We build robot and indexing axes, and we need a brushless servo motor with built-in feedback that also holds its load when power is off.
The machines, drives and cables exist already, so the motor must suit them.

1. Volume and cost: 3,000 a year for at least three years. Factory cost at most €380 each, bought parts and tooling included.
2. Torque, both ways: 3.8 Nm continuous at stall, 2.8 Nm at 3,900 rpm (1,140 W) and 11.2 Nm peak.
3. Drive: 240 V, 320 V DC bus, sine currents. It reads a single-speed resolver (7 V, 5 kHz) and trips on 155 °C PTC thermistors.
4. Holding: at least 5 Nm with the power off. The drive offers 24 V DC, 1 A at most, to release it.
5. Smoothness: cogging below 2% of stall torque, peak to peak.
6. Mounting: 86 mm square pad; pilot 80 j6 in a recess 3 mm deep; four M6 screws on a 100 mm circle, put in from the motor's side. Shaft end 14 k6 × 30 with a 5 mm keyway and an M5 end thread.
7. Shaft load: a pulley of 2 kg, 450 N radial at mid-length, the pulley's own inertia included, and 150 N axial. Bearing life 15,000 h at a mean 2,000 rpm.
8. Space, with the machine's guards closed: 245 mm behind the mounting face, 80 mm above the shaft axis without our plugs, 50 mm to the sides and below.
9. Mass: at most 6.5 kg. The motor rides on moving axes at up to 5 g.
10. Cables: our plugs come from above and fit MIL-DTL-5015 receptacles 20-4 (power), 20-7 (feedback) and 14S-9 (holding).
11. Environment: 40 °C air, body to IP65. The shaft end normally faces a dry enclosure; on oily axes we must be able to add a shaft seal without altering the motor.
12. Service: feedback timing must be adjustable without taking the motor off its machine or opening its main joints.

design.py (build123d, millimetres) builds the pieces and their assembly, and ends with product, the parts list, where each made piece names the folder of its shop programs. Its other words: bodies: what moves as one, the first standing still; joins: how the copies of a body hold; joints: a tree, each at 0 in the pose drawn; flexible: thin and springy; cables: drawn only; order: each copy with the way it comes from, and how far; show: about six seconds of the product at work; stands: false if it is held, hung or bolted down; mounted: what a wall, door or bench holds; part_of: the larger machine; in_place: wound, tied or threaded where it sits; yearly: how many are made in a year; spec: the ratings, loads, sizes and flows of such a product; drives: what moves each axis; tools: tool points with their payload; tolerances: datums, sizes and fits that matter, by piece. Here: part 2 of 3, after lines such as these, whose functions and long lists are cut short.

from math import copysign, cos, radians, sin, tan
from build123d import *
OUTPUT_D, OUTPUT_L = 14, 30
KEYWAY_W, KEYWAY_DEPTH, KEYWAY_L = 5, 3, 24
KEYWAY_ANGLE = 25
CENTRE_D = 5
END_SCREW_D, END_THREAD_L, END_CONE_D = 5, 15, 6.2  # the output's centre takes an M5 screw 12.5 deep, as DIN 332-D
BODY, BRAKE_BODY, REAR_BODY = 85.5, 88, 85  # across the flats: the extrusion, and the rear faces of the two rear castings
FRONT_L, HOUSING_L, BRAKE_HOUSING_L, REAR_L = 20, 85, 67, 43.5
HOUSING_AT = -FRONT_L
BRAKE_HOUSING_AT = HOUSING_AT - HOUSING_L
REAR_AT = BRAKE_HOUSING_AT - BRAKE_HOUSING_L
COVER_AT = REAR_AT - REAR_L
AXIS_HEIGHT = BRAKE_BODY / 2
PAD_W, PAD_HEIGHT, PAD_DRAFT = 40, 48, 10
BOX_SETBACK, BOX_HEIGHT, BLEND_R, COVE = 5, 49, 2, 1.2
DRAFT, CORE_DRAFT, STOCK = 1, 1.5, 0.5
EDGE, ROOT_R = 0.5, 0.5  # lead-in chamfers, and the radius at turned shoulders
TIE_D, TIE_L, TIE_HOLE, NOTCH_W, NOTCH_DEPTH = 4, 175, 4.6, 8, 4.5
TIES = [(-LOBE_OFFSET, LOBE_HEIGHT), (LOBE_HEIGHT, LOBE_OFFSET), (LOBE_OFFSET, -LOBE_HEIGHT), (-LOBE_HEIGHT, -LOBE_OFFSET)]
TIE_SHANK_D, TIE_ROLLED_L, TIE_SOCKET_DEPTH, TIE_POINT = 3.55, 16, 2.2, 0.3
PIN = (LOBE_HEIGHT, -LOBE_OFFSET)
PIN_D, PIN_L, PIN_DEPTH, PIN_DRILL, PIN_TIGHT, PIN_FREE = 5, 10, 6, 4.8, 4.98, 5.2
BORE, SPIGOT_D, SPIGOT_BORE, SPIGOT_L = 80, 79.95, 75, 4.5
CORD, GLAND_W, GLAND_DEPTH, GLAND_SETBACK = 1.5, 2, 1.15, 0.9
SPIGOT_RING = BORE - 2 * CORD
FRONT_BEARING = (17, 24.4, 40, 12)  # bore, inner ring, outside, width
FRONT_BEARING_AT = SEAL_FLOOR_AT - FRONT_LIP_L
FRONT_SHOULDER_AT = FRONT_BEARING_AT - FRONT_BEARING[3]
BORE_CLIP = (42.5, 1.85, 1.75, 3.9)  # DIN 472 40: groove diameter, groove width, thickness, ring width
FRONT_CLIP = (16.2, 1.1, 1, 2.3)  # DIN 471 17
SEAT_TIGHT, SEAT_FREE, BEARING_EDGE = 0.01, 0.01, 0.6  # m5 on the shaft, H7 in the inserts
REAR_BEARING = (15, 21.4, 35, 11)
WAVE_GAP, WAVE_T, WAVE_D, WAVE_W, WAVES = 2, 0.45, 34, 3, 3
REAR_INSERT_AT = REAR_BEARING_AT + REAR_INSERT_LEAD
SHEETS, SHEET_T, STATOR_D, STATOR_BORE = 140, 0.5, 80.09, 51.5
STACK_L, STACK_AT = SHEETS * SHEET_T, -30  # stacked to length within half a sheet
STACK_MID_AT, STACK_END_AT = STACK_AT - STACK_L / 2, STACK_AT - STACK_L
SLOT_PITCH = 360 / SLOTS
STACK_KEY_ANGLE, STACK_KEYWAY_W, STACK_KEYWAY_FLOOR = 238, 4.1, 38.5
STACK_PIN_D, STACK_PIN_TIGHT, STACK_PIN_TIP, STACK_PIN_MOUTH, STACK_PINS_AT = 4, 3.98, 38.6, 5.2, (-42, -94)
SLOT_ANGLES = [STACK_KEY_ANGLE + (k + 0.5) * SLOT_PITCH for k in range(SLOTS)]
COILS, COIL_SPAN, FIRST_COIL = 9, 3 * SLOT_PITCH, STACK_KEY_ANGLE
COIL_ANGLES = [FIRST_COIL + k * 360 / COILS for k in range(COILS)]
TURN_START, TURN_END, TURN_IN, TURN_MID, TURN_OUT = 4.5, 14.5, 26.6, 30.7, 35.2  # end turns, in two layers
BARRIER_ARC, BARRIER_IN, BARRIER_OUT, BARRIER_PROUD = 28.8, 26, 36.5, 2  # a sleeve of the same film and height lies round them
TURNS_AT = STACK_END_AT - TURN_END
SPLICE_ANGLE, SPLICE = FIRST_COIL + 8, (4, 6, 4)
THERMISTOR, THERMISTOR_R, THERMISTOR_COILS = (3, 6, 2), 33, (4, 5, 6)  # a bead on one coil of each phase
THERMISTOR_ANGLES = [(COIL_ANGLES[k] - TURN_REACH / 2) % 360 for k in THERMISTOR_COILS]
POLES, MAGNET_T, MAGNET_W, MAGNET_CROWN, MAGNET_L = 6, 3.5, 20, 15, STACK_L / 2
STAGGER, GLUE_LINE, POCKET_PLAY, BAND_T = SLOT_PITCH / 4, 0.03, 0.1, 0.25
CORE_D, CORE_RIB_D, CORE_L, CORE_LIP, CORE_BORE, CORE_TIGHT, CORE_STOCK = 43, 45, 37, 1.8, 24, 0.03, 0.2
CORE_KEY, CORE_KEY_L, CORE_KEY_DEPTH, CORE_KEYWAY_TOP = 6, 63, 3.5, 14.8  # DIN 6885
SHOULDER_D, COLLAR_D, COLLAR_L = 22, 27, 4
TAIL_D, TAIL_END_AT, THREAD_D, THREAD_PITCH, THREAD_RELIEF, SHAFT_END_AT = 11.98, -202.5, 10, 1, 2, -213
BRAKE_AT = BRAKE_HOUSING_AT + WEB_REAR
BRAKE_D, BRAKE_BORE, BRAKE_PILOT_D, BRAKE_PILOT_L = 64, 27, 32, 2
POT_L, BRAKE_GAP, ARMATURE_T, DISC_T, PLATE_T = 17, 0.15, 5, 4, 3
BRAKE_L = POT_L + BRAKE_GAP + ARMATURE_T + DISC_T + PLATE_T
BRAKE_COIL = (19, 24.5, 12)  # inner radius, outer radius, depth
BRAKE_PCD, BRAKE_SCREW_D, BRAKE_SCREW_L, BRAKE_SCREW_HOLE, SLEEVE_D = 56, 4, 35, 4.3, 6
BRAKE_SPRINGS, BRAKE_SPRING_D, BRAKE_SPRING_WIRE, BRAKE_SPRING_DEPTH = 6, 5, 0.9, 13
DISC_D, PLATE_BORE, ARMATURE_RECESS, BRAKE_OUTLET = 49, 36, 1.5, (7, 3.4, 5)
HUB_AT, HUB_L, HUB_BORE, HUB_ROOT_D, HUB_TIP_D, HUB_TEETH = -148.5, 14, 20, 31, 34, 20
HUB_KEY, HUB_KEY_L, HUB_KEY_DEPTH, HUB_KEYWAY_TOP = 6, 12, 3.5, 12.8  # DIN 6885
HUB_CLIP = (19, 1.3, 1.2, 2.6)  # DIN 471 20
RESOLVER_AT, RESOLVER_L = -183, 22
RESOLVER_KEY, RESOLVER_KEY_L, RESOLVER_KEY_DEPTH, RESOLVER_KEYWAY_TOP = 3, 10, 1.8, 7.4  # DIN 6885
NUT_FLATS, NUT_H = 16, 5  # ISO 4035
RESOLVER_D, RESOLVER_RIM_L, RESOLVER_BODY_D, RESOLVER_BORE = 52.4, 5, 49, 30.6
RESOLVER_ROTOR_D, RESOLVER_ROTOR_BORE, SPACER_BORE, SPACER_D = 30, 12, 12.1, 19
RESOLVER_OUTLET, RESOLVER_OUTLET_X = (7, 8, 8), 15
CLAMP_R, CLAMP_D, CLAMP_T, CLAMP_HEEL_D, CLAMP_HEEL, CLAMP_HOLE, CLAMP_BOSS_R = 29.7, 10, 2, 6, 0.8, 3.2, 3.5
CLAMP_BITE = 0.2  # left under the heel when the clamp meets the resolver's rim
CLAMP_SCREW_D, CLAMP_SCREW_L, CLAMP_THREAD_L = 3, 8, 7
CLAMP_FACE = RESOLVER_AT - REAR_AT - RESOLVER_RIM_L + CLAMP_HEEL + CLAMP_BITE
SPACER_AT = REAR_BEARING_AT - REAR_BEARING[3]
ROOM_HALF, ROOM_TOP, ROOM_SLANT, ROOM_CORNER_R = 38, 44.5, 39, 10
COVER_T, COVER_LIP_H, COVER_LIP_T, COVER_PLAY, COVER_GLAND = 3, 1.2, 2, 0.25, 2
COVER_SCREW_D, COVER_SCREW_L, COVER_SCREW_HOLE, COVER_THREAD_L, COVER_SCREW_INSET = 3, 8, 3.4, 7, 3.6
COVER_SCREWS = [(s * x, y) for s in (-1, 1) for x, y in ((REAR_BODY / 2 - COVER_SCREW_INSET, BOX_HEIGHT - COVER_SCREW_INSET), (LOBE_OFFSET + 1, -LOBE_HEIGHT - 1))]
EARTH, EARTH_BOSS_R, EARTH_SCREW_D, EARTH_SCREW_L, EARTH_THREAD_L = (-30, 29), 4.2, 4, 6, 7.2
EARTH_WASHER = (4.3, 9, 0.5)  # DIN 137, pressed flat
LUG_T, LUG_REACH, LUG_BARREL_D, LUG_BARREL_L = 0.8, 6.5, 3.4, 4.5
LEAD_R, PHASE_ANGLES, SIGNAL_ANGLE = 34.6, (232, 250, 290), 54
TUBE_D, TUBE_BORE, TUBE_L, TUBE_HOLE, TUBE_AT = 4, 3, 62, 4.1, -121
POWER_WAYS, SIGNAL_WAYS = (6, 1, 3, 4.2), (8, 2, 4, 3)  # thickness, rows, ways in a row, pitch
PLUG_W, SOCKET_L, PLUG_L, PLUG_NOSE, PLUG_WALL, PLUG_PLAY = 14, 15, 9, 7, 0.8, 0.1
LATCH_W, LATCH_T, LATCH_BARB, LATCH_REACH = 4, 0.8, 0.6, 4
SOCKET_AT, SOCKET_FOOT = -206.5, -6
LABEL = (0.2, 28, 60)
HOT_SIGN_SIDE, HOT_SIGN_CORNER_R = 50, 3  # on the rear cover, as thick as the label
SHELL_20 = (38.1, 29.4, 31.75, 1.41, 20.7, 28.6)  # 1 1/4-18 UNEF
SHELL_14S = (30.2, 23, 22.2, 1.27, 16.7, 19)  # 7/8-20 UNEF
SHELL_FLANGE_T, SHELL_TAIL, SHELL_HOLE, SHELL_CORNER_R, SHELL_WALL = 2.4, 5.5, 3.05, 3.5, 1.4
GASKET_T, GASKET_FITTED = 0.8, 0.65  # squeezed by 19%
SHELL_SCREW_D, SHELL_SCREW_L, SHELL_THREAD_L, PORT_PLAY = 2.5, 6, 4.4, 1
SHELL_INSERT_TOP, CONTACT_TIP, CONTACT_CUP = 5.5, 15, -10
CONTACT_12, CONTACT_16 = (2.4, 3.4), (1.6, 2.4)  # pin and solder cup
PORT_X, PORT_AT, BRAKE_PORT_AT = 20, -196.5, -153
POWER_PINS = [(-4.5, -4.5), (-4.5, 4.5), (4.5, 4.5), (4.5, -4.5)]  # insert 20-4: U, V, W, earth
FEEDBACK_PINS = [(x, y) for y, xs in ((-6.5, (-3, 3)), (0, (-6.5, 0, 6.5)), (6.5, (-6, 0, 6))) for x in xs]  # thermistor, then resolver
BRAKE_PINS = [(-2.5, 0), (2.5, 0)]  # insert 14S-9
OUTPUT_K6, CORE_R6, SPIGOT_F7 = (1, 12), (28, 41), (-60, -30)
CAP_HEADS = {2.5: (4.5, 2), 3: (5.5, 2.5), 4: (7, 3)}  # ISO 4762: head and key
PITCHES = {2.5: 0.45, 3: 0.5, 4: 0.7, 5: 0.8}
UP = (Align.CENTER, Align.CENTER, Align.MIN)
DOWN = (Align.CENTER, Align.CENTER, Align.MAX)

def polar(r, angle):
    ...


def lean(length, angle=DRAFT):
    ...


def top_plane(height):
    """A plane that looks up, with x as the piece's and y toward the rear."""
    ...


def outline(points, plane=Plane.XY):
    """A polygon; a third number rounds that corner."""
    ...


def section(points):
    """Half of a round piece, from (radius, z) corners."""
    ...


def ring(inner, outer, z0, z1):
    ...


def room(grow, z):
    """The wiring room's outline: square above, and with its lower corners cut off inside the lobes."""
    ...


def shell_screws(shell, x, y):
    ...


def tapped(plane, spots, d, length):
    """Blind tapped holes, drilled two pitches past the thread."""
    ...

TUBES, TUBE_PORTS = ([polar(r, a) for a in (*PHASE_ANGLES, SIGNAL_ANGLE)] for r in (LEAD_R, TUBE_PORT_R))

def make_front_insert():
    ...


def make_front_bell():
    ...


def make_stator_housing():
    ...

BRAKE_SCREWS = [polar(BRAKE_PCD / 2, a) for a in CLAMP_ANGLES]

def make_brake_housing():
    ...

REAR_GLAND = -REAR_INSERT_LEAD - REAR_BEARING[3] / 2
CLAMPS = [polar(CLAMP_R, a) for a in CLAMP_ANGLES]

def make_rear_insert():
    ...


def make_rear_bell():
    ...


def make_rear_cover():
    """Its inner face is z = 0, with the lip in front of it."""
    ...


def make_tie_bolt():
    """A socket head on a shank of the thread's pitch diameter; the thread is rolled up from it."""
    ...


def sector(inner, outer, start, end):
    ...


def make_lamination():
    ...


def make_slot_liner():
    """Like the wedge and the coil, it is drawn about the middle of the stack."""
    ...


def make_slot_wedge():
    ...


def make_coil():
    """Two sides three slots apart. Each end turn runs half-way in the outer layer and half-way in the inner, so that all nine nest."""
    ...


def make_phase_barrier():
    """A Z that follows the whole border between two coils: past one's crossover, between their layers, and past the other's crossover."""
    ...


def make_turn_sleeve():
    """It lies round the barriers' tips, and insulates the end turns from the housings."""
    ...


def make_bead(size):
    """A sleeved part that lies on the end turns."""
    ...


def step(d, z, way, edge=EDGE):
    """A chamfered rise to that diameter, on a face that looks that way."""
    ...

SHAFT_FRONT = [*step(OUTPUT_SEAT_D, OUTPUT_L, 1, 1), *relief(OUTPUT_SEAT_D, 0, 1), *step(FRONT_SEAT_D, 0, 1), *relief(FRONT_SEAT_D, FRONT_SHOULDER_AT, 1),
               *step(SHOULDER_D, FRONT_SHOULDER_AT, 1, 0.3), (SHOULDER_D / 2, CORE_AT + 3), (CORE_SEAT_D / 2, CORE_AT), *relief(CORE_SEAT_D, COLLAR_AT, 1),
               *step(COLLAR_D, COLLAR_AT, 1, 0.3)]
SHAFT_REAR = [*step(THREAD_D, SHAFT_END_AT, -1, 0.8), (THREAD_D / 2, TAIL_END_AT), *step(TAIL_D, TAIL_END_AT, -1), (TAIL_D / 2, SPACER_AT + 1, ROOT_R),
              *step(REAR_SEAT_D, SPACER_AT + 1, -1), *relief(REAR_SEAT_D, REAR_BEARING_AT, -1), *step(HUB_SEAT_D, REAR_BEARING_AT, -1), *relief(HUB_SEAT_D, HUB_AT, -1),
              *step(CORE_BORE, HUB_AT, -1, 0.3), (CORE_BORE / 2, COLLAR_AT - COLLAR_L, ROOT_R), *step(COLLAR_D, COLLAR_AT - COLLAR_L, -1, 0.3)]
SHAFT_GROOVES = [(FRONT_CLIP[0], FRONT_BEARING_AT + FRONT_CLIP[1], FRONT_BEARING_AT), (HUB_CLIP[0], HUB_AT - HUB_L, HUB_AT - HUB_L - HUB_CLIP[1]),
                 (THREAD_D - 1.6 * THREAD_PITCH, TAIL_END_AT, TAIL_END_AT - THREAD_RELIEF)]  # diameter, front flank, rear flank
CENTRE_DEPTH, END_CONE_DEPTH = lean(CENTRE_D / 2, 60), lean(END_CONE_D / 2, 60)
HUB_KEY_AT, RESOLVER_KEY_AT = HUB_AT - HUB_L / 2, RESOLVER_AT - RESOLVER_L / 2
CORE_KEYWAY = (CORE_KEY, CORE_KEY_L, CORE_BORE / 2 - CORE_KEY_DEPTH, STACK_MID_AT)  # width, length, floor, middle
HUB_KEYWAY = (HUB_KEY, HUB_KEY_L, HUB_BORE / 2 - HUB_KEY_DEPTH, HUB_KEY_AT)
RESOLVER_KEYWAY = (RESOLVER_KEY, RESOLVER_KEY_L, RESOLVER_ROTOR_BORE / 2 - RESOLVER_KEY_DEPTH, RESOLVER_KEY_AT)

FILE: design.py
def make_shaft():
    """Its origin is the output's shoulder, level with the mounting face; the keyways look along +x."""
    with BuildPart() as part:
        revolve(section([(0, OUTPUT_L - END_CONE_DEPTH), (END_CONE_D / 2, OUTPUT_L), *SHAFT_FRONT, *SHAFT_REAR[::-1], (CENTRE_D / 2, SHAFT_END_AT), (0, SHAFT_END_AT + CENTRE_DEPTH)]))
        add(tapped(Plane.XY.offset(OUTPUT_L), [(0, 0)], END_SCREW_D, END_THREAD_L), mode=Mode.SUBTRACT)
        for d, front, rear in SHAFT_GROOVES:
            revolve(ring(d / 2, COLLAR_D, front, rear), mode=Mode.SUBTRACT)
        with BuildSketch(Plane.YZ.offset(OUTPUT_D / 2 - KEYWAY_DEPTH)):
            with Locations((0, OUTPUT_L)):
                SlotOverall(2 * KEYWAY_L, KEYWAY_W, rotation=90)
        for width, length, floor, middle in (CORE_KEYWAY, HUB_KEYWAY, RESOLVER_KEYWAY):
            with BuildSketch(Plane.YZ.offset(floor)):
                with Locations((0, middle)):
                    SlotOverall(length, width, rotation=90)
        extrude(amount=HUB_KEY, mode=Mode.SUBTRACT)
    return part.part


def sleeve_section(bore, outside, length, edge):
    r, R = bore / 2, outside / 2
    return section([(r + edge, 0), (R - edge, 0), (R, -edge), (R, edge - length), (R - edge, -length), (r + edge, -length), (r, edge - length), (r, -edge)])


def make_sleeve(bore, outside, length, edge=0.3):
    with BuildPart() as part:
        revolve(sleeve_section(bore, outside, length, edge))
    return part.part


MAGNET_END = CORE_L - CORE_LIP
CROWN_CENTRE = CORE_D / 2 + MAGNET_T - MAGNET_CROWN


def core_outline():
    """Six seats for the magnets, with a rib between each two."""
    with BuildSketch() as sketch:
        Circle(CORE_RIB_D / 2)
        with PolarLocations(CORE_D / 2, POLES, STAGGER):
            Rectangle(2 * MAGNET_T, MAGNET_W + POCKET_PLAY, mode=Mode.SUBTRACT)
        Circle(CORE_D / 2)
    return sketch.sketch


def core_hole():
    """The bore as it is pressed, with the keyway along +x."""
    half = CORE_KEY / 2 + 0.02
    keyway = outline([(0, -half), (CORE_KEYWAY_TOP, -half, 0.25), (CORE_KEYWAY_TOP, half, 0.25), (0, half)])
    with BuildSketch() as sketch:
        Circle(CORE_BORE / 2 - CORE_STOCK)
        add(keyway)
    return sketch.sketch


def core_compact():
    """It stands on the face that meets the other core, with the lip on top."""
    r = CORE_BORE / 2
    with BuildPart() as part:
        extrude(core_outline(), amount=MAGNET_END)
        revolve(ring(0, CORE_RIB_D / 2, MAGNET_END, CORE_L))
        extrude(core_hole(), amount=CORE_L, mode=Mode.SUBTRACT)
        for z, way in ((0, 1), (CORE_L, -1)):
            revolve(section([(0, z), (r + EDGE, z), (r, z + way * EDGE), (0, z + way * EDGE)]), mode=Mode.SUBTRACT)
    return part.part


def make_rotor_core():
    with BuildPart() as part:
        add(core_compact())
        Cylinder(CORE_BORE / 2, CORE_L, align=UP, mode=Mode.SUBTRACT)
    return part.part


def make_magnet():
    with BuildPart() as part:
        with BuildSketch():
            with Locations((CROWN_CENTRE, 0)):
                Circle(MAGNET_CROWN)
            Rectangle(CORE_D, MAGNET_W, align=(Align.MIN, Align.CENTER), mode=Mode.INTERSECT)
            Circle(CORE_D / 2 + GLUE_LINE, mode=Mode.SUBTRACT)
        extrude(amount=-MAGNET_L)
    return part.part


def make_rotor_band():
    """Taut over the six crowns of one row."""
    with BuildPart() as part:
        with BuildSketch():
            RegularPolygon(CROWN_CENTRE, POLES)
            inside = offset(amount=MAGNET_CROWN)
            offset(amount=BAND_T)
            add(inside, mode=Mode.SUBTRACT)
        extrude(amount=-MAGNET_L)
    return part.part


def make_tube(bore, outside, length):
    with BuildPart() as part:
        revolve(ring(bore / 2, outside / 2, 0, -length))
    return part.part


def make_resolver_spacer():
    return make_sleeve(SPACER_BORE, SPACER_D, SPACER_AT - RESOLVER_AT)


CLAMP_EDGE = [(CLAMP_HEEL_D / 2, 0), (CLAMP_HEEL_D / 2, -CLAMP_HEEL, 0.3), (CLAMP_D / 2, -CLAMP_HEEL), (CLAMP_D / 2, -CLAMP_HEEL - CLAMP_T)]


def make_resolver_clamp():
    """It meets the resolver's rim first; the screw then tips it onto the far edge of its heel."""
    with BuildPart() as part:
        revolve(section([(CLAMP_HOLE / 2, 0), *CLAMP_EDGE, (CLAMP_HOLE / 2, -CLAMP_HEEL - CLAMP_T)]))
    return part.part


# ---------------------------------------------------------------- bought parts

def ball_track(bearing, play):
    bore, _, outside, width = bearing
    with BuildSketch(Plane.XZ) as sketch:
        with Locations(((bore + outside) / 4, width / 2)):
            Circle(0.145 * (outside - bore) + play)
    return sketch.sketch


def make_inner_ring(bearing):
    bore, inner, _, width = bearing
    r, R, e = bore / 2, inner / 2, BEARING_EDGE
    with BuildPart() as part:
        revolve(section([(r + e, 0), (R, 0), (R, width), (r + e, width), (r, width - e), (r, e)]))
        revolve(ball_track(bearing, 0.02), mode=Mode.SUBTRACT)
    return part.part


def make_outer_ring(bearing):
    """With its balls and seals."""
    _, inner, outside, width = bearing
    r, R, e = inner / 2 + 0.1, outside / 2, BEARING_EDGE
    with BuildPart() as part:
        revolve(section([(r, 0.3), (R - 3.5, 0.3), (R - 3.5, 0), (R - e, 0), (R, e), (R, width - e), (R - e, width), (R - 3.5, width), (R - 3.5, width - 0.3), (r, width - 0.3)]))
        revolve(ball_track(bearing, 0))
    return part.part


def make_circlip(clip, way):
    """way: 1 on a shaft, -1 in a bore."""
    groove, _, thickness, width = clip
    r = groove / 2
    with BuildPart() as part:
        with BuildSketch():
            add(sector(*sorted((r, r + way * width)), 14, 346))
            with Locations(*[polar(r + way * (0.7 * width + 0.4), a) for a in (-18, 18)]):
                Circle(0.7 * width)
                Circle(0.3 * width, mode=Mode.SUBTRACT)
        extrude(amount=thickness)
    return part.part


def make_wave_spring():
    """A closed washer, with its crests on z = 0 and z = WAVE_GAP."""
    rise, count = (WAVE_GAP - WAVE_T) / 2, 12
    with BuildPart() as part:
        for k in range(count + 1):
            angle = 360 / WAVES * (k / count + 0.25)
            height = WAVE_GAP / 2 + rise * cos(WAVES * radians(angle))
            with BuildSketch(Plane((*polar((WAVE_D - WAVE_W) / 2, angle), height), x_dir=(*polar(1, angle), 0), z_dir=(*polar(1, angle - 90), 0))):
                Rectangle(WAVE_W, WAVE_T)
        wave = loft(mode=Mode.PRIVATE)
        with PolarLocations(0, WAVES):
            add(wave)
    return part.part


def make_o_ring(bore):
    with BuildPart() as part:
        Torus((bore + CORD) / 2, CORD / 2)
    return part.part


def make_cover_ring():
    path = room(COVER_GLAND, 0).wire()
    with BuildPart() as part:
        with BuildSketch(Plane(path @ 0, z_dir=path % 0)):
            Circle(CORD / 2)
        sweep(path=path)
    return part.part


def make_brake_pot():
    """The magnet body, with the pilot in front of z = 0 and the leads' outlet on top."""
    inner, outer, depth = BRAKE_COIL
    with BuildPart() as part:
        revolve(sleeve_section(BRAKE_BORE, BRAKE_D, POT_L, EDGE))
        revolve(section([(BRAKE_BORE / 2, -1), (BRAKE_BORE / 2, BRAKE_PILOT_L), *step(BRAKE_PILOT_D - 0.05, BRAKE_PILOT_L, 1, 0.3), (BRAKE_PILOT_D / 2 - 0.025, -1)]))
        revolve(ring(inner, outer, -POT_L, depth - POT_L), mode=Mode.SUBTRACT)
        with Locations((0, 0, -POT_L)), PolarLocations(BRAKE_PCD / 2, BRAKE_SPRINGS):
            Cylinder(BRAKE_SPRING_D / 2 + 0.15, BRAKE_SPRING_DEPTH, align=UP, mode=Mode.SUBTRACT)
        with Locations(*BRAKE_SCREWS):
            Hole(BRAKE_SCREW_HOLE / 2)
        with Locations((0, BRAKE_D / 2 + 1, -POT_L / 2)):
            Box(*BRAKE_OUTLET)
    return part.part


def brake_plate(bore, thickness, hole):
    with BuildPart() as part:
        revolve(sleeve_section(bore, BRAKE_D, thickness, 0.3))
        with Locations(*BRAKE_SCREWS):
            Hole(hole / 2)
    return part.part


def make_brake_armature():
    """It reaches in as far as the inner pole; a recess on the disc's side clears the hub."""
    with BuildPart() as part:
        add(brake_plate(BRAKE_BORE, ARMATURE_T, SLEEVE_D + 0.1))
        revolve(ring(0, PLATE_BORE / 2, -ARMATURE_T, ARMATURE_RECESS - ARMATURE_T), mode=Mode.SUBTRACT)
    return part.part


def make_brake_end_plate():
    return brake_plate(PLATE_BORE, PLATE_T, BRAKE_SCREW_HOLE)


def splines(play):
    pitch = 360 / HUB_TEETH
    flank = [(HUB_ROOT_D / 2, -0.34), (HUB_TIP_D / 2, -0.15), (HUB_TIP_D / 2, 0.15), (HUB_ROOT_D / 2, 0.34)]
    return outline([polar(r + play, (k + share) * pitch) for k in range(HUB_TEETH) for r, share in flank])


def make_brake_disc():
    with BuildPart() as part:
        Cylinder(DISC_D / 2, DISC_T, align=DOWN)
        extrude(splines(0.08), amount=-DISC_T, mode=Mode.SUBTRACT)
    return part.part


def make_brake_hub():
    with BuildPart() as part:
        extrude(splines(0), amount=-HUB_L)
        revolve(sleeve_section(HUB_BORE, HUB_TIP_D + 0.2, HUB_L, 0.6), mode=Mode.INTERSECT)
        Box(HUB_KEYWAY_TOP, HUB_KEY + 0.02, HUB_L, align=(Align.MIN, Align.CENTER, Align.MAX), mode=Mode.SUBTRACT)
    return part.part


def make_key(keyway):
    """About the shaft's axis, level with its own middle."""
    width, length, floor, _ = keyway
    with BuildPart() as part:
        with BuildSketch(Plane.YZ.offset(floor)):
            SlotOverall(length, width, rotation=90)
        extrude(amount=width)
    return part.part


RESOLVER_OUTLET_Y, RESOLVER_OUTLET_Z = 20, -14


def make_resolver_stator():
    r, rim, body = RESOLVER_BORE / 2, RESOLVER_D / 2, RESOLVER_BODY_D / 2
    with BuildPart() as part:
        revolve(section([(r, 0), *step(RESOLVER_D, 0, 1), (rim, -RESOLVER_RIM_L), (body, -RESOLVER_RIM_L), (body, -RESOLVER_L), (body - 2, -RESOLVER_L),
                         (body - 2, 1.5 - RESOLVER_L), (r, 1.5 - RESOLVER_L)]))
        with Locations((RESOLVER_OUTLET_X, RESOLVER_OUTLET_Y, RESOLVER_OUTLET_Z)):
            Box(*RESOLVER_OUTLET)
    return part.part


def make_resolver_rotor():
    r, R, hub = RESOLVER_ROTOR_BORE / 2, RESOLVER_ROTOR_D / 2, SPACER_D / 2
    with BuildPart() as part:
        revolve(sleeve_section(RESOLVER_ROTOR_BORE, SPACER_D, RESOLVER_L, 0.3))
        for front, rear in ((-1.5, -10), (-12, 1.5 - RESOLVER_L)):  # its winding and its rotary transformer
            revolve(ring(hub - 1, R, front, rear))
        Box(RESOLVER_KEYWAY_TOP, RESOLVER_KEY + 0.02, RESOLVER_L, align=(Align.MIN, Align.CENTER, Align.MAX), mode=Mode.SUBTRACT)
    return part.part


def shell_flange(shell, bore):
    with BuildSketch() as sketch:
        RectangleRounded(shell[0], shell[0], SHELL_CORNER_R)
        Circle(bore / 2, mode=Mode.SUBTRACT)
        with Locations(*shell_screws(shell, 0, 0)):
            Circle(SHELL_HOLE / 2, mode=Mode.SUBTRACT)
    return sketch.sketch


def make_shell(shell):
    """A receptacle's shell, standing on the underside of its flange."""
    _, _, thread, pitch, height, tail = shell
    crest, root, start = thread / 2, thread / 2 - 0.55 * pitch, SHELL_FLANGE_T + 2
    mouth, seat = root - SHELL_WALL, tail / 2 - SHELL_WALL
    turns = int((height - 2 - start) / pitch)
    ridges = [(r, start + (k + share) * pitch) for k in range(turns) for r, share in ((root, 0.1), (crest, 0.45), (crest, 0.55), (root, 0.9))]
    with BuildPart() as part:
        revolve(section([(seat, -SHELL_TAIL), (tail / 2, -SHELL_TAIL), (tail / 2, 0), (root, 0), *ridges, (root, height - EDGE), (root - EDGE, height),
                         (mouth, height), (mouth, SHELL_INSERT_TOP), (seat, SHELL_INSERT_TOP)]))
        extrude(shell_flange(shell, tail), amount=SHELL_FLANGE_T)
        with Locations((0, -mouth, SHELL_INSERT_TOP)):  # polarising key
            Box(2, 2, height - SHELL_INSERT_TOP - 1.5, align=UP)
    return part.part


def make_shell_insert(shell, pins, contact):
    with BuildPart() as part:
        with BuildSketch(Plane.XY.offset(-SHELL_TAIL)):
            Circle(shell[5] / 2 - SHELL_WALL)
            with Locations(*pins):
                Circle(contact[1] / 2, mode=Mode.SUBTRACT)
        extrude(amount=SHELL_TAIL + SHELL_INSERT_TOP)
    return part.part


def make_contact(contact):
    pin, cup = contact[0] / 2, contact[1] / 2
    with BuildPart() as part:
        revolve(section([(0, CONTACT_CUP), (cup, CONTACT_CUP), (cup, SHELL_INSERT_TOP), (pin, SHELL_INSERT_TOP), (pin, CONTACT_TIP, 0.7 * pin), (0, CONTACT_TIP)]))
    return part.part


def make_gasket(shell):
    with BuildPart() as part:
        extrude(shell_flange(shell, shell[5] + 0.5), amount=-GASKET_T)
    return part.part


def plug_nose(ways, play):
    """Its one clipped corner keys the plug."""
    x, near, far = PLUG_W / 2 - PLUG_WALL - play, PLUG_WALL + play, ways[0] - PLUG_WALL - play
    clip = 1.5 * PLUG_WALL
    return outline([(-x, near), (x - clip, near), (x, near + clip), (x, far), (-x, far)], Plane.XY.offset(SOCKET_L))


def make_socket(ways):
    """Its back is y = 0; the leads enter at z = 0, and the plug from above."""
    t, catch = ways[0], SOCKET_L - LATCH_REACH
    with BuildPart() as part:
        Box(PLUG_W, t, SOCKET_L, align=(Align.CENTER, Align.MIN, Align.MIN))
        extrude(plug_nose(ways, 0), amount=PLUG_NOSE + PLUG_PLAY, dir=(0, 0, -1), mode=Mode.SUBTRACT)
        extrude(outline([(t, catch), (t + LATCH_BARB, catch), (t + LATCH_BARB, catch + LATCH_BARB), (t, catch + 4 * LATCH_BARB)], Plane.YZ), amount=LATCH_W / 2, both=True)
    return part.part


def make_plug(ways):
    """In the socket's frame, with its latch hooked behind the catch."""
    t, top, hook = ways[0], SOCKET_L + PLUG_L, SOCKET_L - LATCH_REACH - PLUG_PLAY
    under, back = t + LATCH_BARB + PLUG_PLAY, t + LATCH_BARB + PLUG_PLAY + LATCH_T
    with BuildPart() as part:
        with Locations((0, 0, SOCKET_L)):
            Box(PLUG_W, t, PLUG_L, align=(Align.CENTER, Align.MIN, Align.MIN))
        extrude(plug_nose(ways, PLUG_PLAY), amount=PLUG_NOSE, dir=(0, 0, -1))
        extrude(outline([(t, top), (t, top - 2), (under, top - 2), (under, hook), (t + PLUG_PLAY, hook), (t + PLUG_PLAY, hook - LATCH_BARB), (under, hook - 3 * LATCH_BARB),
                         (back, hook - 3 * LATCH_BARB), (back, top)], Plane.YZ), amount=LATCH_W / 2, both=True)
    return part.part


def make_earth_lug():
    """A ring terminal with its barrel bent up."""
    with BuildPart() as part:
        with BuildSketch():
            Circle(EARTH_SCREW_D)
            with Locations((0, -LUG_REACH / 2)):
                SlotCenterToCenter(LUG_REACH, LUG_BARREL_D, rotation=90)
            Circle(EARTH_SCREW_D / 2 + 0.15, mode=Mode.SUBTRACT)
        extrude(amount=-LUG_T)
        with Locations((0, -LUG_REACH)):
            Cylinder(LUG_BARREL_D / 2, LUG_BARREL_L, align=DOWN)
    return part.part


def make_earth_washer():
    bore, outside, thickness = EARTH_WASHER
    with BuildPart() as part:
        revolve(ring(bore / 2, outside / 2, 0, thickness))
    return part.part


def make_rating_plate():
    with BuildPart() as part:
        with BuildSketch(Plane.YZ):
            RectangleRounded(*LABEL[1:], 2)
        extrude(amount=LABEL[0])
    return part.part


def make_hot_sign():
    """A triangle with its point up, behind z = 0."""
    with BuildPart() as part:
        extrude(outline([(*polar(HOT_SIGN_SIDE / 3 ** 0.5, a), HOT_SIGN_CORNER_R) for a in (90, 210, 330)]), amount=LABEL[0], dir=(0, 0, -1))
    return part.part


def make_screw(d, length, head=None):
    """ISO 4762, or with head = (diameter, height, key) a button head to ISO 7380."""
    across, height, key = head or (CAP_HEADS[d][0], d, CAP_HEADS[d][1])
    r, R = d / 2, across / 2
    crown = [(R, 0.15 * height), (0.85 * R, 0.6 * height), (0.5 * R, height)] if head else [(R, 0.9 * d), (R - 0.1 * d, d)]
    with BuildPart() as part:
        revolve(section([(0, -length), (0.78 * r, -length), (r, 0.12 * d - length), (r, 0), (R, 0), *crown, (0, height)]))
        with BuildSketch(Plane.XY.offset(height)):
            RegularPolygon(key / 2, 6, major_radius=False)
        extrude(amount=-0.55 * height, mode=Mode.SUBTRACT)
    return part.part


def make_nut():
    r = NUT_FLATS / 2
    with BuildPart() as part:
        with BuildSketch():
            RegularPolygon(r, 6, major_radius=False)
        extrude(amount=NUT_H)
        revolve(section([(THREAD_D / 2, 0), (r, 0), (r + 1.3, 1), (r + 1.3, NUT_H - 1), (r, NUT_H), (THREAD_D / 2, NUT_H)]), mode=Mode.INTERSECT)
    return part.part


def make_pin(d):
    with BuildPart() as part:
        Cylinder(d / 2, PIN_L, align=UP)
        chamfer(part.edges().filter_by(GeomType.CIRCLE), 0.3)
    return part.part


# ---------------------------------------------------------------- places

MOTOR = Plane((0, 0, AXIS_HEIGHT), x_dir=(0, 1, 0), z_dir=(1, 0, 0))
REARWARD = Rot(180, 0, 0)
ARMATURE_AT = BRAKE_AT - POT_L - BRAKE_GAP
DISC_AT = ARMATURE_AT - ARMATURE_T
CLAMP_AT = REAR_AT + CLAMP_FACE


def at(station, spot=(0, 0), turn=0):
    return MOTOR.location * Pos(*spot, station) * Rot(0, 0, turn)


def on_rotor(station, turn=0):
    return at(station, turn=KEYWAY_ANGLE + turn)


def upright(x, height, station):
    """The underside of a receptacle's flange."""
    return at(station, (x, 0)) * top_plane(height + GASKET_FITTED).location


def side_wall(side):
    """A socket's bed in the wiring room: z is up, and y leaves the drafted wall."""
    x = ROOM_HALF - lean(SOCKET_AT - COVER_AT + STOCK, CORE_DRAFT) - GLUE_LINE
    return Plane((side * x, SOCKET_FOOT, SOCKET_AT), x_dir=(lean(1, CORE_DRAFT), 0, -side), z_dir=(0, 1, 0))


NEAR_WALL, FAR_WALL = side_wall(-1), side_wall(1)
ROWS = [on_rotor(STACK_MID_AT), on_rotor(STACK_MID_AT) * REARWARD]
POWER, FEEDBACK, BRAKE_PLUG = upright(-PORT_X, BOX_HEIGHT, PORT_AT), upright(PORT_X, BOX_HEIGHT, PORT_AT), upright(0, PAD_HEIGHT, BRAKE_PORT_AT)
RECEPTACLES = [(POWER, SHELL_20), (FEEDBACK, SHELL_20), (BRAKE_PLUG, SHELL_14S)]
GLAND_MID = GLAND_SETBACK + GLAND_W / 2
TURN_HEIGHT = (STACK_L + TURN_START + TURN_END) / 2

if __name__ == "__main__":
    lamination, liner, wedge, coil, barrier, magnet = make_lamination(), make_slot_liner(), make_slot_wedge(), make_coil(), make_phase_barrier(), make_magnet()
    large_shell, large_gasket, power_pin, signal_pin = make_shell(SHELL_20), make_gasket(SHELL_20), make_contact(CONTACT_12), make_contact(CONTACT_16)
    spigot_ring, pin, clamp = make_o_ring(SPIGOT_RING), make_pin(PIN_D), make_resolver_clamp()
    core, band, stack_pin, thermistor = make_rotor_core(), make_rotor_band(), make_pin(STACK_PIN_D), make_bead(THERMISTOR)
    brake_spring = make_tube(BRAKE_SPRING_D - 2 * BRAKE_SPRING_WIRE, BRAKE_SPRING_D, BRAKE_SPRING_DEPTH + BRAKE_GAP)
    brake_sleeve = make_tube(BRAKE_SCREW_HOLE, SLEEVE_D, BRAKE_GAP + ARMATURE_T + DISC_T)
    tie_bolt, brake_screw = make_tie_bolt(), make_screw(BRAKE_SCREW_D, BRAKE_SCREW_L)
    shell_screw, clamp_screw = make_screw(SHELL_SCREW_D, SHELL_SCREW_L), make_screw(CLAMP_SCREW_D, CLAMP_SCREW_L)
    cover_screw = make_screw(COVER_SCREW_D, COVER_SCREW_L, (5.7, 1.65, 2))
    lead_tube, turn_sleeve = make_sleeve(TUBE_BORE, TUBE_D, TUBE_L, 0.15), make_turn_sleeve()
    assembly = Compound(children=[
        at(HOUSING_AT) * make_stator_housing(),  # Stator housing-1
        at(0) * make_front_bell(),  # Front end bell-1
        at(0) * make_front_insert(),  # Front bearing insert-1
        at(BRAKE_HOUSING_AT) * make_brake_housing(),  # Brake housing-1
        at(REAR_AT) * make_rear_bell(),  # Rear end bell-1
        at(REAR_INSERT_AT) * make_rear_insert(),  # Rear bearing insert-1
        at(COVER_AT) * make_rear_cover(),  # Rear cover-1
        *[at(-NOTCH_DEPTH, spot) * tie_bolt for spot in TIES],  # Tie bolt
        *[at(z, PIN) * pin for z in (HOUSING_AT - PIN_DEPTH, BRAKE_HOUSING_AT + PIN_DEPTH - PIN_L, REAR_AT + PIN_DEPTH - PIN_L)],  # Locating pin
        *[at(z) * spigot_ring for z in (HOUSING_AT - GLAND_MID, BRAKE_HOUSING_AT + GLAND_MID, REAR_AT + GLAND_MID)],  # Spigot O-ring
        at(COVER_AT + CORD / 2 - GLAND_DEPTH) * make_cover_ring(),  # Cover O-ring-1
        *[at(COVER_AT - COVER_T, spot) * REARWARD * cover_screw for spot in COVER_SCREWS],  # Cover screw
        at(HOUSING_AT - HOUSING_L / 2, (BODY / 2, 0)) * make_rating_plate(),  # Rating plate-1
        at(COVER_AT - COVER_T) * make_hot_sign(),  # Hot surface sign-1
        *[at(z, turn=STACK_KEY_ANGLE) * Plane.YZ.offset(STACK_PIN_TIP).location * stack_pin for z in STACK_PINS_AT],  # Stator pin
        *[at(STACK_END_AT + k * SHEET_T) * lamination for k in range(SHEETS)],  # Stator lamination
        *[at(STACK_MID_AT, turn=a) * liner for a in SLOT_ANGLES],  # Slot liner
        *[at(STACK_MID_AT, turn=a) * wedge for a in SLOT_ANGLES],  # Slot wedge
        *[at(STACK_MID_AT, turn=a) * coil for a in COIL_ANGLES],  # Stator coil
        *[at(STACK_MID_AT + s * TURN_HEIGHT, turn=a + SLOT_PITCH) * barrier for s in (1, -1) for a in COIL_ANGLES],  # Phase barrier
        *[at(STACK_MID_AT + s * TURN_HEIGHT) * turn_sleeve for s in (1, -1)],  # End turn sleeve
        at(TURNS_AT, polar((TURN_IN + TURN_MID) / 2, SPLICE_ANGLE), SPLICE_ANGLE) * make_bead(SPLICE),  # Star splice-1
        *[at(TURNS_AT, polar(THERMISTOR_R, a), a) * thermistor for a in THERMISTOR_ANGLES],  # Thermistor
        on_rotor(0) * make_shaft(),  # Shaft-1
        on_rotor(STACK_MID_AT) * make_key(CORE_KEYWAY),  # Core key-1
        *[row * core for row in ROWS],  # Rotor core
        *[row * Pos(0, 0, MAGNET_END) * Rot(0, 0, STAGGER + k * 360 / POLES) * magnet for row in ROWS for k in range(POLES)],  # Rotor magnet
        *[row * Pos(0, 0, MAGNET_END) * Rot(0, 0, STAGGER) * band for row in ROWS],  # Rotor band
        on_rotor(FRONT_SHOULDER_AT) * make_inner_ring(FRONT_BEARING),  # Front bearing inner ring-1
        at(FRONT_SHOULDER_AT) * make_outer_ring(FRONT_BEARING),  # Front bearing outer ring-1
        at(FRONT_SHOULDER_AT - BORE_CLIP[2]) * make_circlip(BORE_CLIP, -1),  # Bore circlip-1
        on_rotor(FRONT_BEARING_AT, 75) * make_circlip(FRONT_CLIP, 1),  # Shaft circlip-1
        on_rotor(SPACER_AT) * make_inner_ring(REAR_BEARING),  # Rear bearing inner ring-1
        at(SPACER_AT) * make_outer_ring(REAR_BEARING),  # Rear bearing outer ring-1
        at(REAR_INSERT_AT + REAR_GLAND) * make_o_ring(REAR_BEARING[2]),  # Bearing O-ring-1
        at(SPACER_AT - WAVE_GAP) * make_wave_spring(),  # Wave spring-1
        at(BRAKE_AT) * make_brake_pot(),  # Brake magnet body-1
        at(BRAKE_AT - POT_L + BRAKE_COIL[2]) * make_tube(2 * BRAKE_COIL[0], 2 * BRAKE_COIL[1], BRAKE_COIL[2] - 0.5),  # Brake coil-1
        *[at(BRAKE_AT - POT_L + BRAKE_SPRING_DEPTH, polar(BRAKE_PCD / 2, k * 360 / BRAKE_SPRINGS)) * brake_spring for k in range(BRAKE_SPRINGS)],  # Brake spring
        at(ARMATURE_AT) * make_brake_armature(),  # Brake armature-1
        *[at(BRAKE_AT - POT_L, spot) * brake_sleeve for spot in BRAKE_SCREWS],  # Brake sleeve
        on_rotor(DISC_AT) * make_brake_disc(),  # Brake disc-1
        at(DISC_AT - DISC_T) * make_brake_end_plate(),  # Brake end plate-1
        *[at(BRAKE_AT - BRAKE_L, spot) * REARWARD * brake_screw for spot in BRAKE_SCREWS],  # Brake screw
        on_rotor(HUB_AT) * make_brake_hub(),  # Brake hub-1
        on_rotor(HUB_KEY_AT) * make_key(HUB_KEYWAY),  # Hub key-1
        on_rotor(HUB_AT - HUB_L - HUB_CLIP[2], 180) * make_circlip(HUB_CLIP, 1),  # Hub circlip-1
        on_rotor(SPACER_AT) * make_resolver_spacer(),  # Resolver spacer-1
        on_rotor(RESOLVER_KEY_AT) * make_key(RESOLVER_KEYWAY),  # Resolver key-1
        on_rotor(RESOLVER_AT) * make_resolver_rotor(),  # Resolver rotor-1
        on_rotor(RESOLVER_AT - RESOLVER_L) * REARWARD * make_nut(),  # Resolver nut-1
        at(RESOLVER_AT) * make_resolver_stator(),  # Resolver stator-1
        *[at(CLAMP_AT - CLAMP_BITE, spot) * clamp for spot in CLAMPS],  # Resolver clamp
        *[at(CLAMP_AT - CLAMP_BITE - CLAMP_HEEL - CLAMP_T, spot) * REARWARD * clamp_screw for spot in CLAMPS],  # Clamp screw
        *[at(TUBE_AT, spot) * lead_tube for spot in TUBES],  # Lead tube
        at(0) * NEAR_WALL.location * make_socket(POWER_WAYS),  # Phase socket-1
        at(0) * NEAR_WALL.location * make_plug(POWER_WAYS),  # Phase plug-1
        at(0) * FAR_WALL.location * make_socket(SIGNAL_WAYS),  # Signal socket-1
        at(0) * FAR_WALL.location * make_plug(SIGNAL_WAYS),  # Signal plug-1
        at(CLAMP_AT, EARTH) * make_earth_lug(),  # Earth lug-1
        at(CLAMP_AT - LUG_T, EARTH) * REARWARD * make_earth_washer(),  # Earth washer-1
        at(CLAMP_AT - LUG_T - EARTH_WASHER[2], EARTH) * REARWARD * make_screw(EARTH_SCREW_D, EARTH_SCREW_L),  # Earth screw-1
        POWER * large_shell,  # Power receptacle-1
        POWER * make_shell_insert(SHELL_20, POWER_PINS, CONTACT_12),  # Power insulator-1
        *[POWER * Pos(*spot) * power_pin for spot in POWER_PINS],  # Power contact

        FEEDBACK * large_shell,  # Feedback receptacle-1
        FEEDBACK * make_shell_insert(SHELL_20, FEEDBACK_PINS, CONTACT_16),  # Feedback insulator-1
        *[FEEDBACK * Pos(*spot) * signal_pin for spot in FEEDBACK_PINS],  # Feedback contact
        BRAKE_PLUG * make_shell(SHELL_14S),  # Brake receptacle-1
        BRAKE_PLUG * make_shell_insert(SHELL_14S, BRAKE_PINS, CONTACT_16),  # Brake insulator-1
        *[BRAKE_PLUG * Pos(*spot) * signal_pin for spot in BRAKE_PINS],  # Brake contact
        *[place * large_gasket for place in (POWER, FEEDBACK)],  # Large gasket
        BRAKE_PLUG * make_gasket(SHELL_14S),  # Small gasket-1
        *[place * Pos(*spot, SHELL_FLANGE_T) * shell_screw for place, shell in RECEPTACLES for spot in shell_screws(shell, 0, 0)],  # Receptacle screw
    ])


# ---------------------------------------------------------------- wiring

def point(x, y, station):
    return [station, x, y + AXIS_HEIGHT]


def wire(d, colour, *stops):
    """Each stop is (x, y, station) and a direction, in the motor's frame."""
    return {"d": d, "finish": f"{colour} plastic", "through": [["frame", point(*p), [way[2], way[0], way[1]]] for p, way in stops]}


BACK, RISING = (0, 0, -1), (0, 1, 0)
PHASE_D, SIGNAL_D, JUMPER_RISE = 2, 1, BARRIER_PROUD + 1


def bent(d, *corners):
    """The stops of a wire that runs straight between those corners, and round each at three diameters' radius."""
    corners = [Vector(*p) for p in corners]
    ways = [(b - a).normalized() for a, b in zip(corners, corners[1:])]
    stops = [(corners[0], ways[0])]
    for corner, before, after in zip(corners[1:], ways, ways[1:]):
        reach = lean(3 * d, before.get_angle(after) / 2)
        stops += [(corner - before * reach, before), (corner + after * reach, after)]
    return [(tuple(p), tuple(way)) for p, way in (*stops, (corners[-1], ways[-1]))]


def cup(x, height, station, spot):
    """The solder cup of a receptacle's contact."""
    return (x + spot[0], height + GASKET_FITTED + CONTACT_CUP, station - spot[1]), RISING


def contacts(wall, ways):
    """The x and station of each way of a socket and its plug, from the front, and from the inside out."""
    t, rows, count, pitch = ways
    spots = [wall.from_local_coords((pitch * (i - (count - 1) / 2), t / 2 + pitch * (j - (rows - 1) / 2), 0)) for i in range(count) for j in range(rows)]
    return [(p.X, p.Z) for p in sorted(spots, key=lambda p: (-round((p.Z - SOCKET_AT) / pitch + (count - 1) / 2), abs(p.X)))]


def pigtail(d, colour, contact, solder_cup, low, high):
    """From a plug up to its receptacle, crossing over between two heights."""
    (x, z), ((cup_x, cup_y, cup_z), _) = contact, solder_cup
    return wire(d, colour, *bent(d, (x, SOCKET_FOOT + SOCKET_L + PLUG_L, z), (x, low, z), (cup_x, high, cup_z), (cup_x, cup_y, cup_z)))


def behind_turns(r, angle, rise, slope=0, way=1):
    return (*polar(r, angle), TURNS_AT - rise), (*polar(1, angle + way * 90), -slope)


def jumper(r, start, end, lands=True):
    """Sleeved winding wire that runs round behind the inner end turns, over the barriers."""
    first, last = start + 15, end - 15 * lands
    count = int((last - first) // 25) + 1
    run = [behind_turns(r, first + k * (last - first) / count, JUMPER_RISE) for k in range(count + 1)]
    return wire(1.2, "white", behind_turns(r, start, 0, 0.9), *run, *[behind_turns(r, end, 0, -0.9)] * lands)


def phase(k, colour):
    """One phase from its receptacle to the star splice: pigtail, lead, two jumpers between its three coils, and tail."""
    first, r, angle = COIL_ANGLES[k], TURN_IN + 0.8 + 1.2 * k, PHASE_ANGLES[k]
    x, z = contact = contacts(NEAR_WALL, POWER_WAYS)[k]
    root = polar(THERMISTOR_R, angle)
    lead = bent(PHASE_D, (*root, TURNS_AT), (*root, TURNS_AT - 2), (*TUBES[k], TUBE_AT + 1.5), *[(*spot, z) for spot in TUBES[k::-1]], (x, SOCKET_FOOT - 6, z), (x, SOCKET_FOOT, z))
    return [pigtail(PHASE_D, colour, contact, cup(-PORT_X, BOX_HEIGHT, PORT_AT, POWER_PINS[k]), 27 - k, 33), wire(PHASE_D, colour, *lead),
            jumper(r, first + 20, first + 132), jumper(r, first + 140, first + 252), jumper(r, first + 260, SPLICE_ANGLE + 354, lands=False)]


def earth_lead():
    x, y, z = EARTH[0], EARTH[1] - LUG_REACH, CLAMP_AT - LUG_BARREL_L
    end, _ = cup(-PORT_X, BOX_HEIGHT, PORT_AT, POWER_PINS[3])
    return wire(PHASE_D, "green", *bent(PHASE_D, (x, y, z), (x, y, z - 11), (end[0], 30, end[2]), end))


def thermistor_wires(k):
    """The link from an outer bead to the middle one, and its lead through the tube to the socket."""
    bead, middle, way = THERMISTOR_ANGLES[2 * k], THERMISTOR_ANGLES[1], 1 - 2 * k
    r, spot, top = THERMISTOR_R - 0.8, polar(LEAD_R - 0.6 * way, SIGNAL_ANGLE), THERMISTOR[2]
    link = [behind_turns(r, bead + 2 * way, top, 0.4, way), behind_turns(r, (bead + middle) / 2, JUMPER_RISE + 0.5, 0, way), behind_turns(r, middle - 2 * way, top, -0.4, way)]
    x, z = contacts(FAR_WALL, SIGNAL_WAYS)[k]
    run, turn_at, bottom = TURNS_AT - JUMPER_RISE, CLAMP_AT - 5, SOCKET_FOOT - 4
    lead = bent(SIGNAL_D, (*polar(LEAD_R - 0.6, bead), TURNS_AT - top), (*polar(LEAD_R, bead + 8 * way), run), (*polar(LEAD_R, SIGNAL_ANGLE - 14 * way), run), (*spot, run),
                (*spot, turn_at), (x, 14 + 2 * k, turn_at), (x, bottom, turn_at), (x, bottom, z), (x, SOCKET_FOOT, z))
    return [wire(SIGNAL_D, "yellow", *link), wire(SIGNAL_D, "white", *lead)]


def resolver_lead(k, colour):
    """It hangs in a loop under the socket, so that the resolver can be turned for timing."""
    row, column = divmod(k, 2)
    x, z = contacts(FAR_WALL, SIGNAL_WAYS)[2 + k]
    side, y, station = RESOLVER_BODY_D / 2 + 1.5 + 2 * column, RESOLVER_OUTLET_Y + 1 + 2 * column, RESOLVER_AT + RESOLVER_OUTLET_Z + 1.5 * row - 0.5
    bottom = SOCKET_FOOT - 6 - 2 * row
    return wire(SIGNAL_D, colour, *bent(SIGNAL_D, (RESOLVER_OUTLET_X + RESOLVER_OUTLET[0] / 2, y, station), (side, y, station), (side, bottom, station), (x, bottom, z), (x, SOCKET_FOOT, z)))


def brake_lead(colour, spot, swing):
    """With a loop of slack, so that the receptacle lifts 30 off its pad for soldering."""
    y, turn_at = BRAKE_D / 2 + 1.5, BRAKE_PORT_AT - 5
    beside, half = (swing, y - swing / 20), (swing - spot[0]) / 2
    return wire(1.2, colour, ((-spot[0], y, BRAKE_AT - (POT_L + BRAKE_OUTLET[2]) / 2), BACK), ((*beside, BRAKE_PORT_AT), BACK), ((*beside, turn_at), BACK),
                ((swing - half, y, turn_at - half), (-1, 0, 0)), ((spot[0], y, turn_at), (0, 0, 1)), cup(0, PAD_HEIGHT, BRAKE_PORT_AT, spot))


SIGNAL_COLOURS = ("white", "white", "red", "black", "yellow", "blue", "orange", "grey")
SIGNAL_PINS = (0, 1, 2, 3, 5, 4, 6, 7)  # the receptacle's contact for each way of the plug

# The drive with its fuses, the 24 V supply and the stop circuit stand in the cabinet; the cables end at the three receptacles.
# Power: three-phase sine currents from the drive's 320 V bus. At 0.69 Nm per A hot (0.75 cold) they are 5.5 A rms at stall and 17 A at the peak torque.
#   They pass the near receptacle (size 12 contacts, 23 A), the phase plug (20 A) and 1 mm2 PTFE leads to the coils, which end in the star splice. The fourth contact goes to the earth lug.
# Feedback: 7 V rms at 5 kHz, 50 mA, from the drive to the resolver's R1 and R2, and S1 to S4 back, by the far receptacle and the signal plug;
#   also the three PTC beads in series, 2.5 V at most, any one of which trips the drive.
# Brake: 24 V DC, 0.75 A, from the drive's brake output by the small receptacle. A stop cuts this and the phases, and the springs hold the shaft.
cables = [
    *phase(0, "blue"), *phase(1, "brown"), *phase(2, "violet"), earth_lead(),
    *thermistor_wires(0), *thermistor_wires(1),
    *[resolver_lead(k, colour) for k, colour in enumerate(SIGNAL_COLOURS[2:])],
    *[pigtail(SIGNAL_D, SIGNAL_COLOURS[k], contact, cup(PORT_X, BOX_HEIGHT, PORT_AT, FEEDBACK_PINS[SIGNAL_PINS[k]]), 25 + 2 * (k % 2), 32 + 2 * (k % 2))
      for k, contact in enumerate(contacts(FAR_WALL, SIGNAL_WAYS))],
    brake_lead("red", BRAKE_PINS[0], 13), brake_lead("black", BRAKE_PINS[1], 10.5),
]


# ---------------------------------------------------------------- product

def copies(name, count, first=1):
    return [f"{name}-{k}" for k in range(first, first + count)]


def put(names, way, travel):
    return {"put": [names] if isinstance(names, str) else names, "from": list(way), "travel": travel}


def radial(angle):
    return (0, *polar(1, angle))


FRONT, REAR, ABOVE = (1, 0, 0), (-1, 0, 0), (0, 0, 1)
PAINT, OLIVE = "#4a4846 paint", "#5d5648 paint"  # the olive is a plating that conducts, so the screws earth the shells
BRAKE_SET = "spring-applied holding brake 24 V DC 18 W, 6 Nm, 64 x 29"
POWER_SET, FEEDBACK_SET, BRAKE_PLUG_SET = "box receptacle connector MS3102E20-4P, 4 x 23 A", "box receptacle connector MS3102E20-7P, 8 x 13 A", "box receptacle connector MS3102E14S-9P, 2 x 13 A"
PHASE_CONNECTOR, SIGNAL_CONNECTOR = "keyed latching wire connector, 3 x 20 A, 600 V, 125 C", "keyed latching wire connector, 8 x 3 A, 125 C"
STACK = copies("Stator lamination", SHEETS)
BRAKE_PARTS = ["Brake magnet body-1", "Brake coil-1", *copies("Brake spring", BRAKE_SPRINGS), "Brake armature-1", *copies("Brake sleeve", 3), "Brake disc-1", "Brake end plate-1"]


def coil_in(slot_angle):
    return next(f"Stator coil-{k + 1}" for k, a in enumerate(COIL_ANGLES) if (slot_angle - a) % 360 in (COIL_SPAN / 2, 360 - COIL_SPAN / 2))


def receptacle(name, pins):
    return [f"{name} receptacle-1", f"{name} insulator-1", *copies(f"{name} contact", len(pins))]


def fit(d, z, nominal, limits):
    """An outside diameter, drawn d across, that is held within those limits of its nominal size."""
    return {"at": [0, -d / 2, z], "size": [round(nominal + limit / 1000 - d, 3) for limit in limits]}


def bore_fit(d, z):
    return {"at": [0, -d / 2, z], "size": "H7"}


def spigot_fits(face, way):
    """The lands on both sides of the O-ring."""
    return [fit(SPIGOT_D, face + way * z, BORE, SPIGOT_F7) for z in ((ROOT_R + GLAND_SETBACK) / 2, SPIGOT_L - 2 * EDGE)]


product = {
    "name": "Brushless servo motor, 86 mm frame, with resolver and holding brake",
    "yearly": 3000,
    "pieces": {
        "Front end bell": {"folder": "front_end_bell", "material": "aluminium A380", "finish": PAINT},  # its mounting face and pilot are masked and stay bare
        "Front bearing insert": {"folder": "front_bearing_insert", "material": "steel C45", "finish": "steel", "inside": "blackened steel"},
        "Stator housing": {"folder": "stator_housing", "material": "aluminium 6063-T6", "finish": PAINT},
        "Brake housing": {"folder": "brake_housing", "material": "aluminium A380", "finish": PAINT},
        "Rear end bell": {"folder": "rear_end_bell", "material": "aluminium A380", "finish": PAINT},
        "Rear bearing insert": {"folder": "rear_bearing_insert", "material": "steel C45", "finish": "steel"},
        "Rear cover": {"folder": "rear_cover", "material": "aluminium A380", "finish": PAINT},
        "Stator lamination": {"folder": "stator_lamination", "material": "electrical steel M400-50A", "finish": "steel"},
        # the four insulators are polyester film faced with aramid paper, class F
        "Slot liner": {"folder": "slot_liner", "material": "PET", "finish": "white plastic", "flexible": True},
        "Slot wedge": {"folder": "slot_wedge", "material": "PET", "finish": "white plastic", "flexible": True},
        "Phase barrier": {"folder": "phase_barrier", "material": "PET", "finish": "white plastic", "flexible": True},
        "End turn sleeve": {"folder": "end_turn_sleeve", "material": "PET", "finish": "white plastic", "flexible": True},
        "Shaft": {"folder": "shaft", "material": "steel C45", "finish": "steel",
                  "threads": [{"male": True, "d": THREAD_D, "pitch": THREAD_PITCH, "from": [0, 0, TAIL_END_AT - THREAD_RELIEF], "to": [0, 0, SHAFT_END_AT]},
                              {"male": False, "d": END_SCREW_D, "pitch": PITCHES[END_SCREW_D], "from": [0, 0, OUTPUT_L], "to": [0, 0, OUTPUT_L - END_THREAD_L]}]},
        "Rotor core": {"folder": "rotor_core", "material": "sintered steel", "finish": "steel"},  # soft magnetic iron, without carbon
        "Resolver spacer": {"folder": "resolver_spacer", "material": "stainless steel 303", "finish": "stainless steel"},
        "Resolver clamp": {"folder": "resolver_clamp", "material": "stainless steel 303", "finish": "stainless steel"},
        "Tie bolt": {"folder": "tie_bolt", "material": "bolt steel 23MnB4", "finish": "blackened steel",
                     "threads": [{"male": True, "d": TIE_D, "pitch": PITCHES[TIE_D], "from": [0, 0, TIE_ROLLED_L - TIE_L], "to": [0, 0, -TIE_L]}]},
        "Stator coil": {"bought": "enamelled copper winding wire 0.85 mm, class H, 37 turns", "material": "copper", "finish": "copper", "grams": 47},
        "Star splice": {"bought": "insulated crimp splice terminal for winding wire", "material": "copper", "finish": "white plastic", "grams": 0.5},
        "Thermistor": {"bought": "sleeved bead of a triple PTC thermistor 155 C, DIN 44082", "finish": "black plastic", "grams": 0.3},
        "Rotor magnet": {"bought": "NdFeB arc magnet N38SH, 20 x 3.5 x 35, seat R21.5, crown R15", "finish": "nickel", "grams": 16},
        "Rotor band": {"bought": "resin-impregnated glass banding tape 0.25 mm", "finish": "#c9b878 plastic", "grams": 2.5},
        # both bearings are 2RS, with C3 play and grease for 150 C
        "Front bearing inner ring": {"bought": "BEARING 6203"},
        "Front bearing outer ring": {"bought": "BEARING 6203", "finish": "blackened steel"},
        "Rear bearing inner ring": {"bought": "BEARING 6202"},
        "Rear bearing outer ring": {"bought": "BEARING 6202", "finish": "blackened steel"},
        "Bore circlip": {"bought": "circlip DIN 472 40 x 1.75", "material": "spring steel", "finish": "blackened steel", "grams": 5, "flexible": True},
        "Shaft circlip": {"bought": "circlip DIN 471 17 x 1", "material": "spring steel", "finish": "blackened steel", "grams": 1, "flexible": True},
        "Hub circlip": {"bought": "circlip DIN 471 20 x 1.2", "material": "spring steel", "finish": "blackened steel", "grams": 1.3, "flexible": True},
        "Wave spring": {"bought": "closed wave spring washer 28 x 34 x 0.45 for bearing 6202, free height 3.5, 90 N at 2", "material": "spring steel", "grams": 1, "flexible": True},
        "Spigot O-ring": {"bought": "ORING 77x1.5", "material": "rubber NBR"},
        "Bearing O-ring": {"bought": "ORING 35x1.5", "material": "rubber NBR"},
        "Cover O-ring": {"bought": "NBR O-ring 92 x 1.5", "material": "rubber NBR", "finish": "black rubber", "grams": 0.7},
        "Brake magnet body": {"bought": BRAKE_SET, "material": "mild steel S235", "finish": "zinc steel", "grams": 265},
        "Brake coil": {"bought": BRAKE_SET, "material": "copper", "finish": "copper", "grams": 52},
        "Brake spring": {"bought": BRAKE_SET, "material": "spring steel", "finish": "blackened steel", "grams": 0.7},
        "Brake armature": {"bought": BRAKE_SET, "material": "mild steel S235", "finish": "blackened steel", "grams": 95},
        "Brake sleeve": {"bought": BRAKE_SET, "material": "mild steel S235", "finish": "zinc steel", "grams": 1},
        "Brake disc": {"bought": BRAKE_SET, "finish": "#6b5138 plastic", "grams": 10},
        "Brake end plate": {"bought": BRAKE_SET, "material": "mild steel S235", "finish": "zinc steel", "grams": 50},
        "Brake hub": {"bought": "splined hub of the holding brake, bore 20 H7 with keyway", "material": "steel C45", "finish": "steel", "grams": 54},
        "Hub key": {"bought": "parallel key DIN 6885 A 6 x 6 x 12", "material": "steel C45", "finish": "steel", "grams": 3},
        "Core key": {"bought": "parallel key DIN 6885 A 6 x 6 x 63", "material": "steel C45", "finish": "steel", "grams": 17.4},
        "Resolver stator": {"bought": "frameless resolver size 21, single speed, 7 V 5 kHz: stator", "finish": "stainless steel", "grams": 170},
        "Resolver rotor": {"bought": "frameless resolver size 21, single speed, bore 12 with keyway: rotor", "finish": "copper", "grams": 70},
        "Resolver key": {"bought": "parallel key DIN 6885 A 3 x 3 x 10", "material": "steel C45", "finish": "steel", "grams": 0.7},
        "Resolver nut": {"bought": "ISO4035 M10x1"},
        "Power receptacle": {"bought": POWER_SET, "material": "aluminium 6061-T6", "finish": OLIVE, "grams": 20},
        "Power insulator": {"bought": POWER_SET, "finish": "black plastic", "grams": 7},
        "Power contact": {"bought": POWER_SET, "material": "brass C360", "finish": "silver", "grams": 1.5},
        "Feedback receptacle": {"bought": FEEDBACK_SET, "material": "aluminium 6061-T6", "finish": OLIVE, "grams": 20},
        "Feedback insulator": {"bought": FEEDBACK_SET, "finish": "black plastic", "grams": 7},
        "Feedback contact": {"bought": FEEDBACK_SET, "material": "brass C360", "finish": "silver", "grams": 0.8},
        "Brake receptacle": {"bought": BRAKE_PLUG_SET, "material": "aluminium 6061-T6", "finish": OLIVE, "grams": 11},
        "Brake insulator": {"bought": BRAKE_PLUG_SET, "finish": "black plastic", "grams": 3},
        "Brake contact": {"bought": BRAKE_PLUG_SET, "material": "brass C360", "finish": "silver", "grams": 0.8},
        "Large gasket": {"bought": "receptacle flange gasket MS52000, shell 20", "material": "rubber NBR", "finish": "black rubber", "grams": 0.8},
        "Small gasket": {"bought": "receptacle flange gasket MS52000, shell 14S", "material": "rubber NBR", "finish": "black rubber", "grams": 0.6},
        "Lead tube": {"bought": "glass-epoxy insulating tube 4 x 3, class F, cut 62 long", "finish": "#b9b26a plastic", "grams": 0.6},
        "Phase socket": {"bought": f"{PHASE_CONNECTOR}: socket", "material": "PA6 V0", "finish": "white plastic", "grams": 2},
        "Phase plug": {"bought": f"{PHASE_CONNECTOR}: plug", "material": "PA6 V0", "finish": "white plastic", "grams": 2},
        "Signal socket": {"bought": f"{SIGNAL_CONNECTOR}: socket", "material": "PA6 V0", "finish": "black plastic", "grams": 2},
        "Signal plug": {"bought": f"{SIGNAL_CONNECTOR}: plug", "material": "PA6 V0", "finish": "black plastic", "grams": 2},
        "Earth lug": {"bought": "crimp ring terminal M4, 1.5 mm2, bent 90 degrees", "material": "copper", "finish": "tin", "grams": 0.7},
        "Rating plate": {"bought": "self-adhesive aluminium foil label 60 x 28", "finish": "aluminium", "grams": 0.8},
        "Hot surface sign": {"bought": "self-adhesive aluminium foil warning sign ISO 7010 W017, hot surface, side 50", "finish": "#f5c400 plastic", "grams": 0.5},
        "Brake screw": {"bought": "ISO4762 M4x35"},
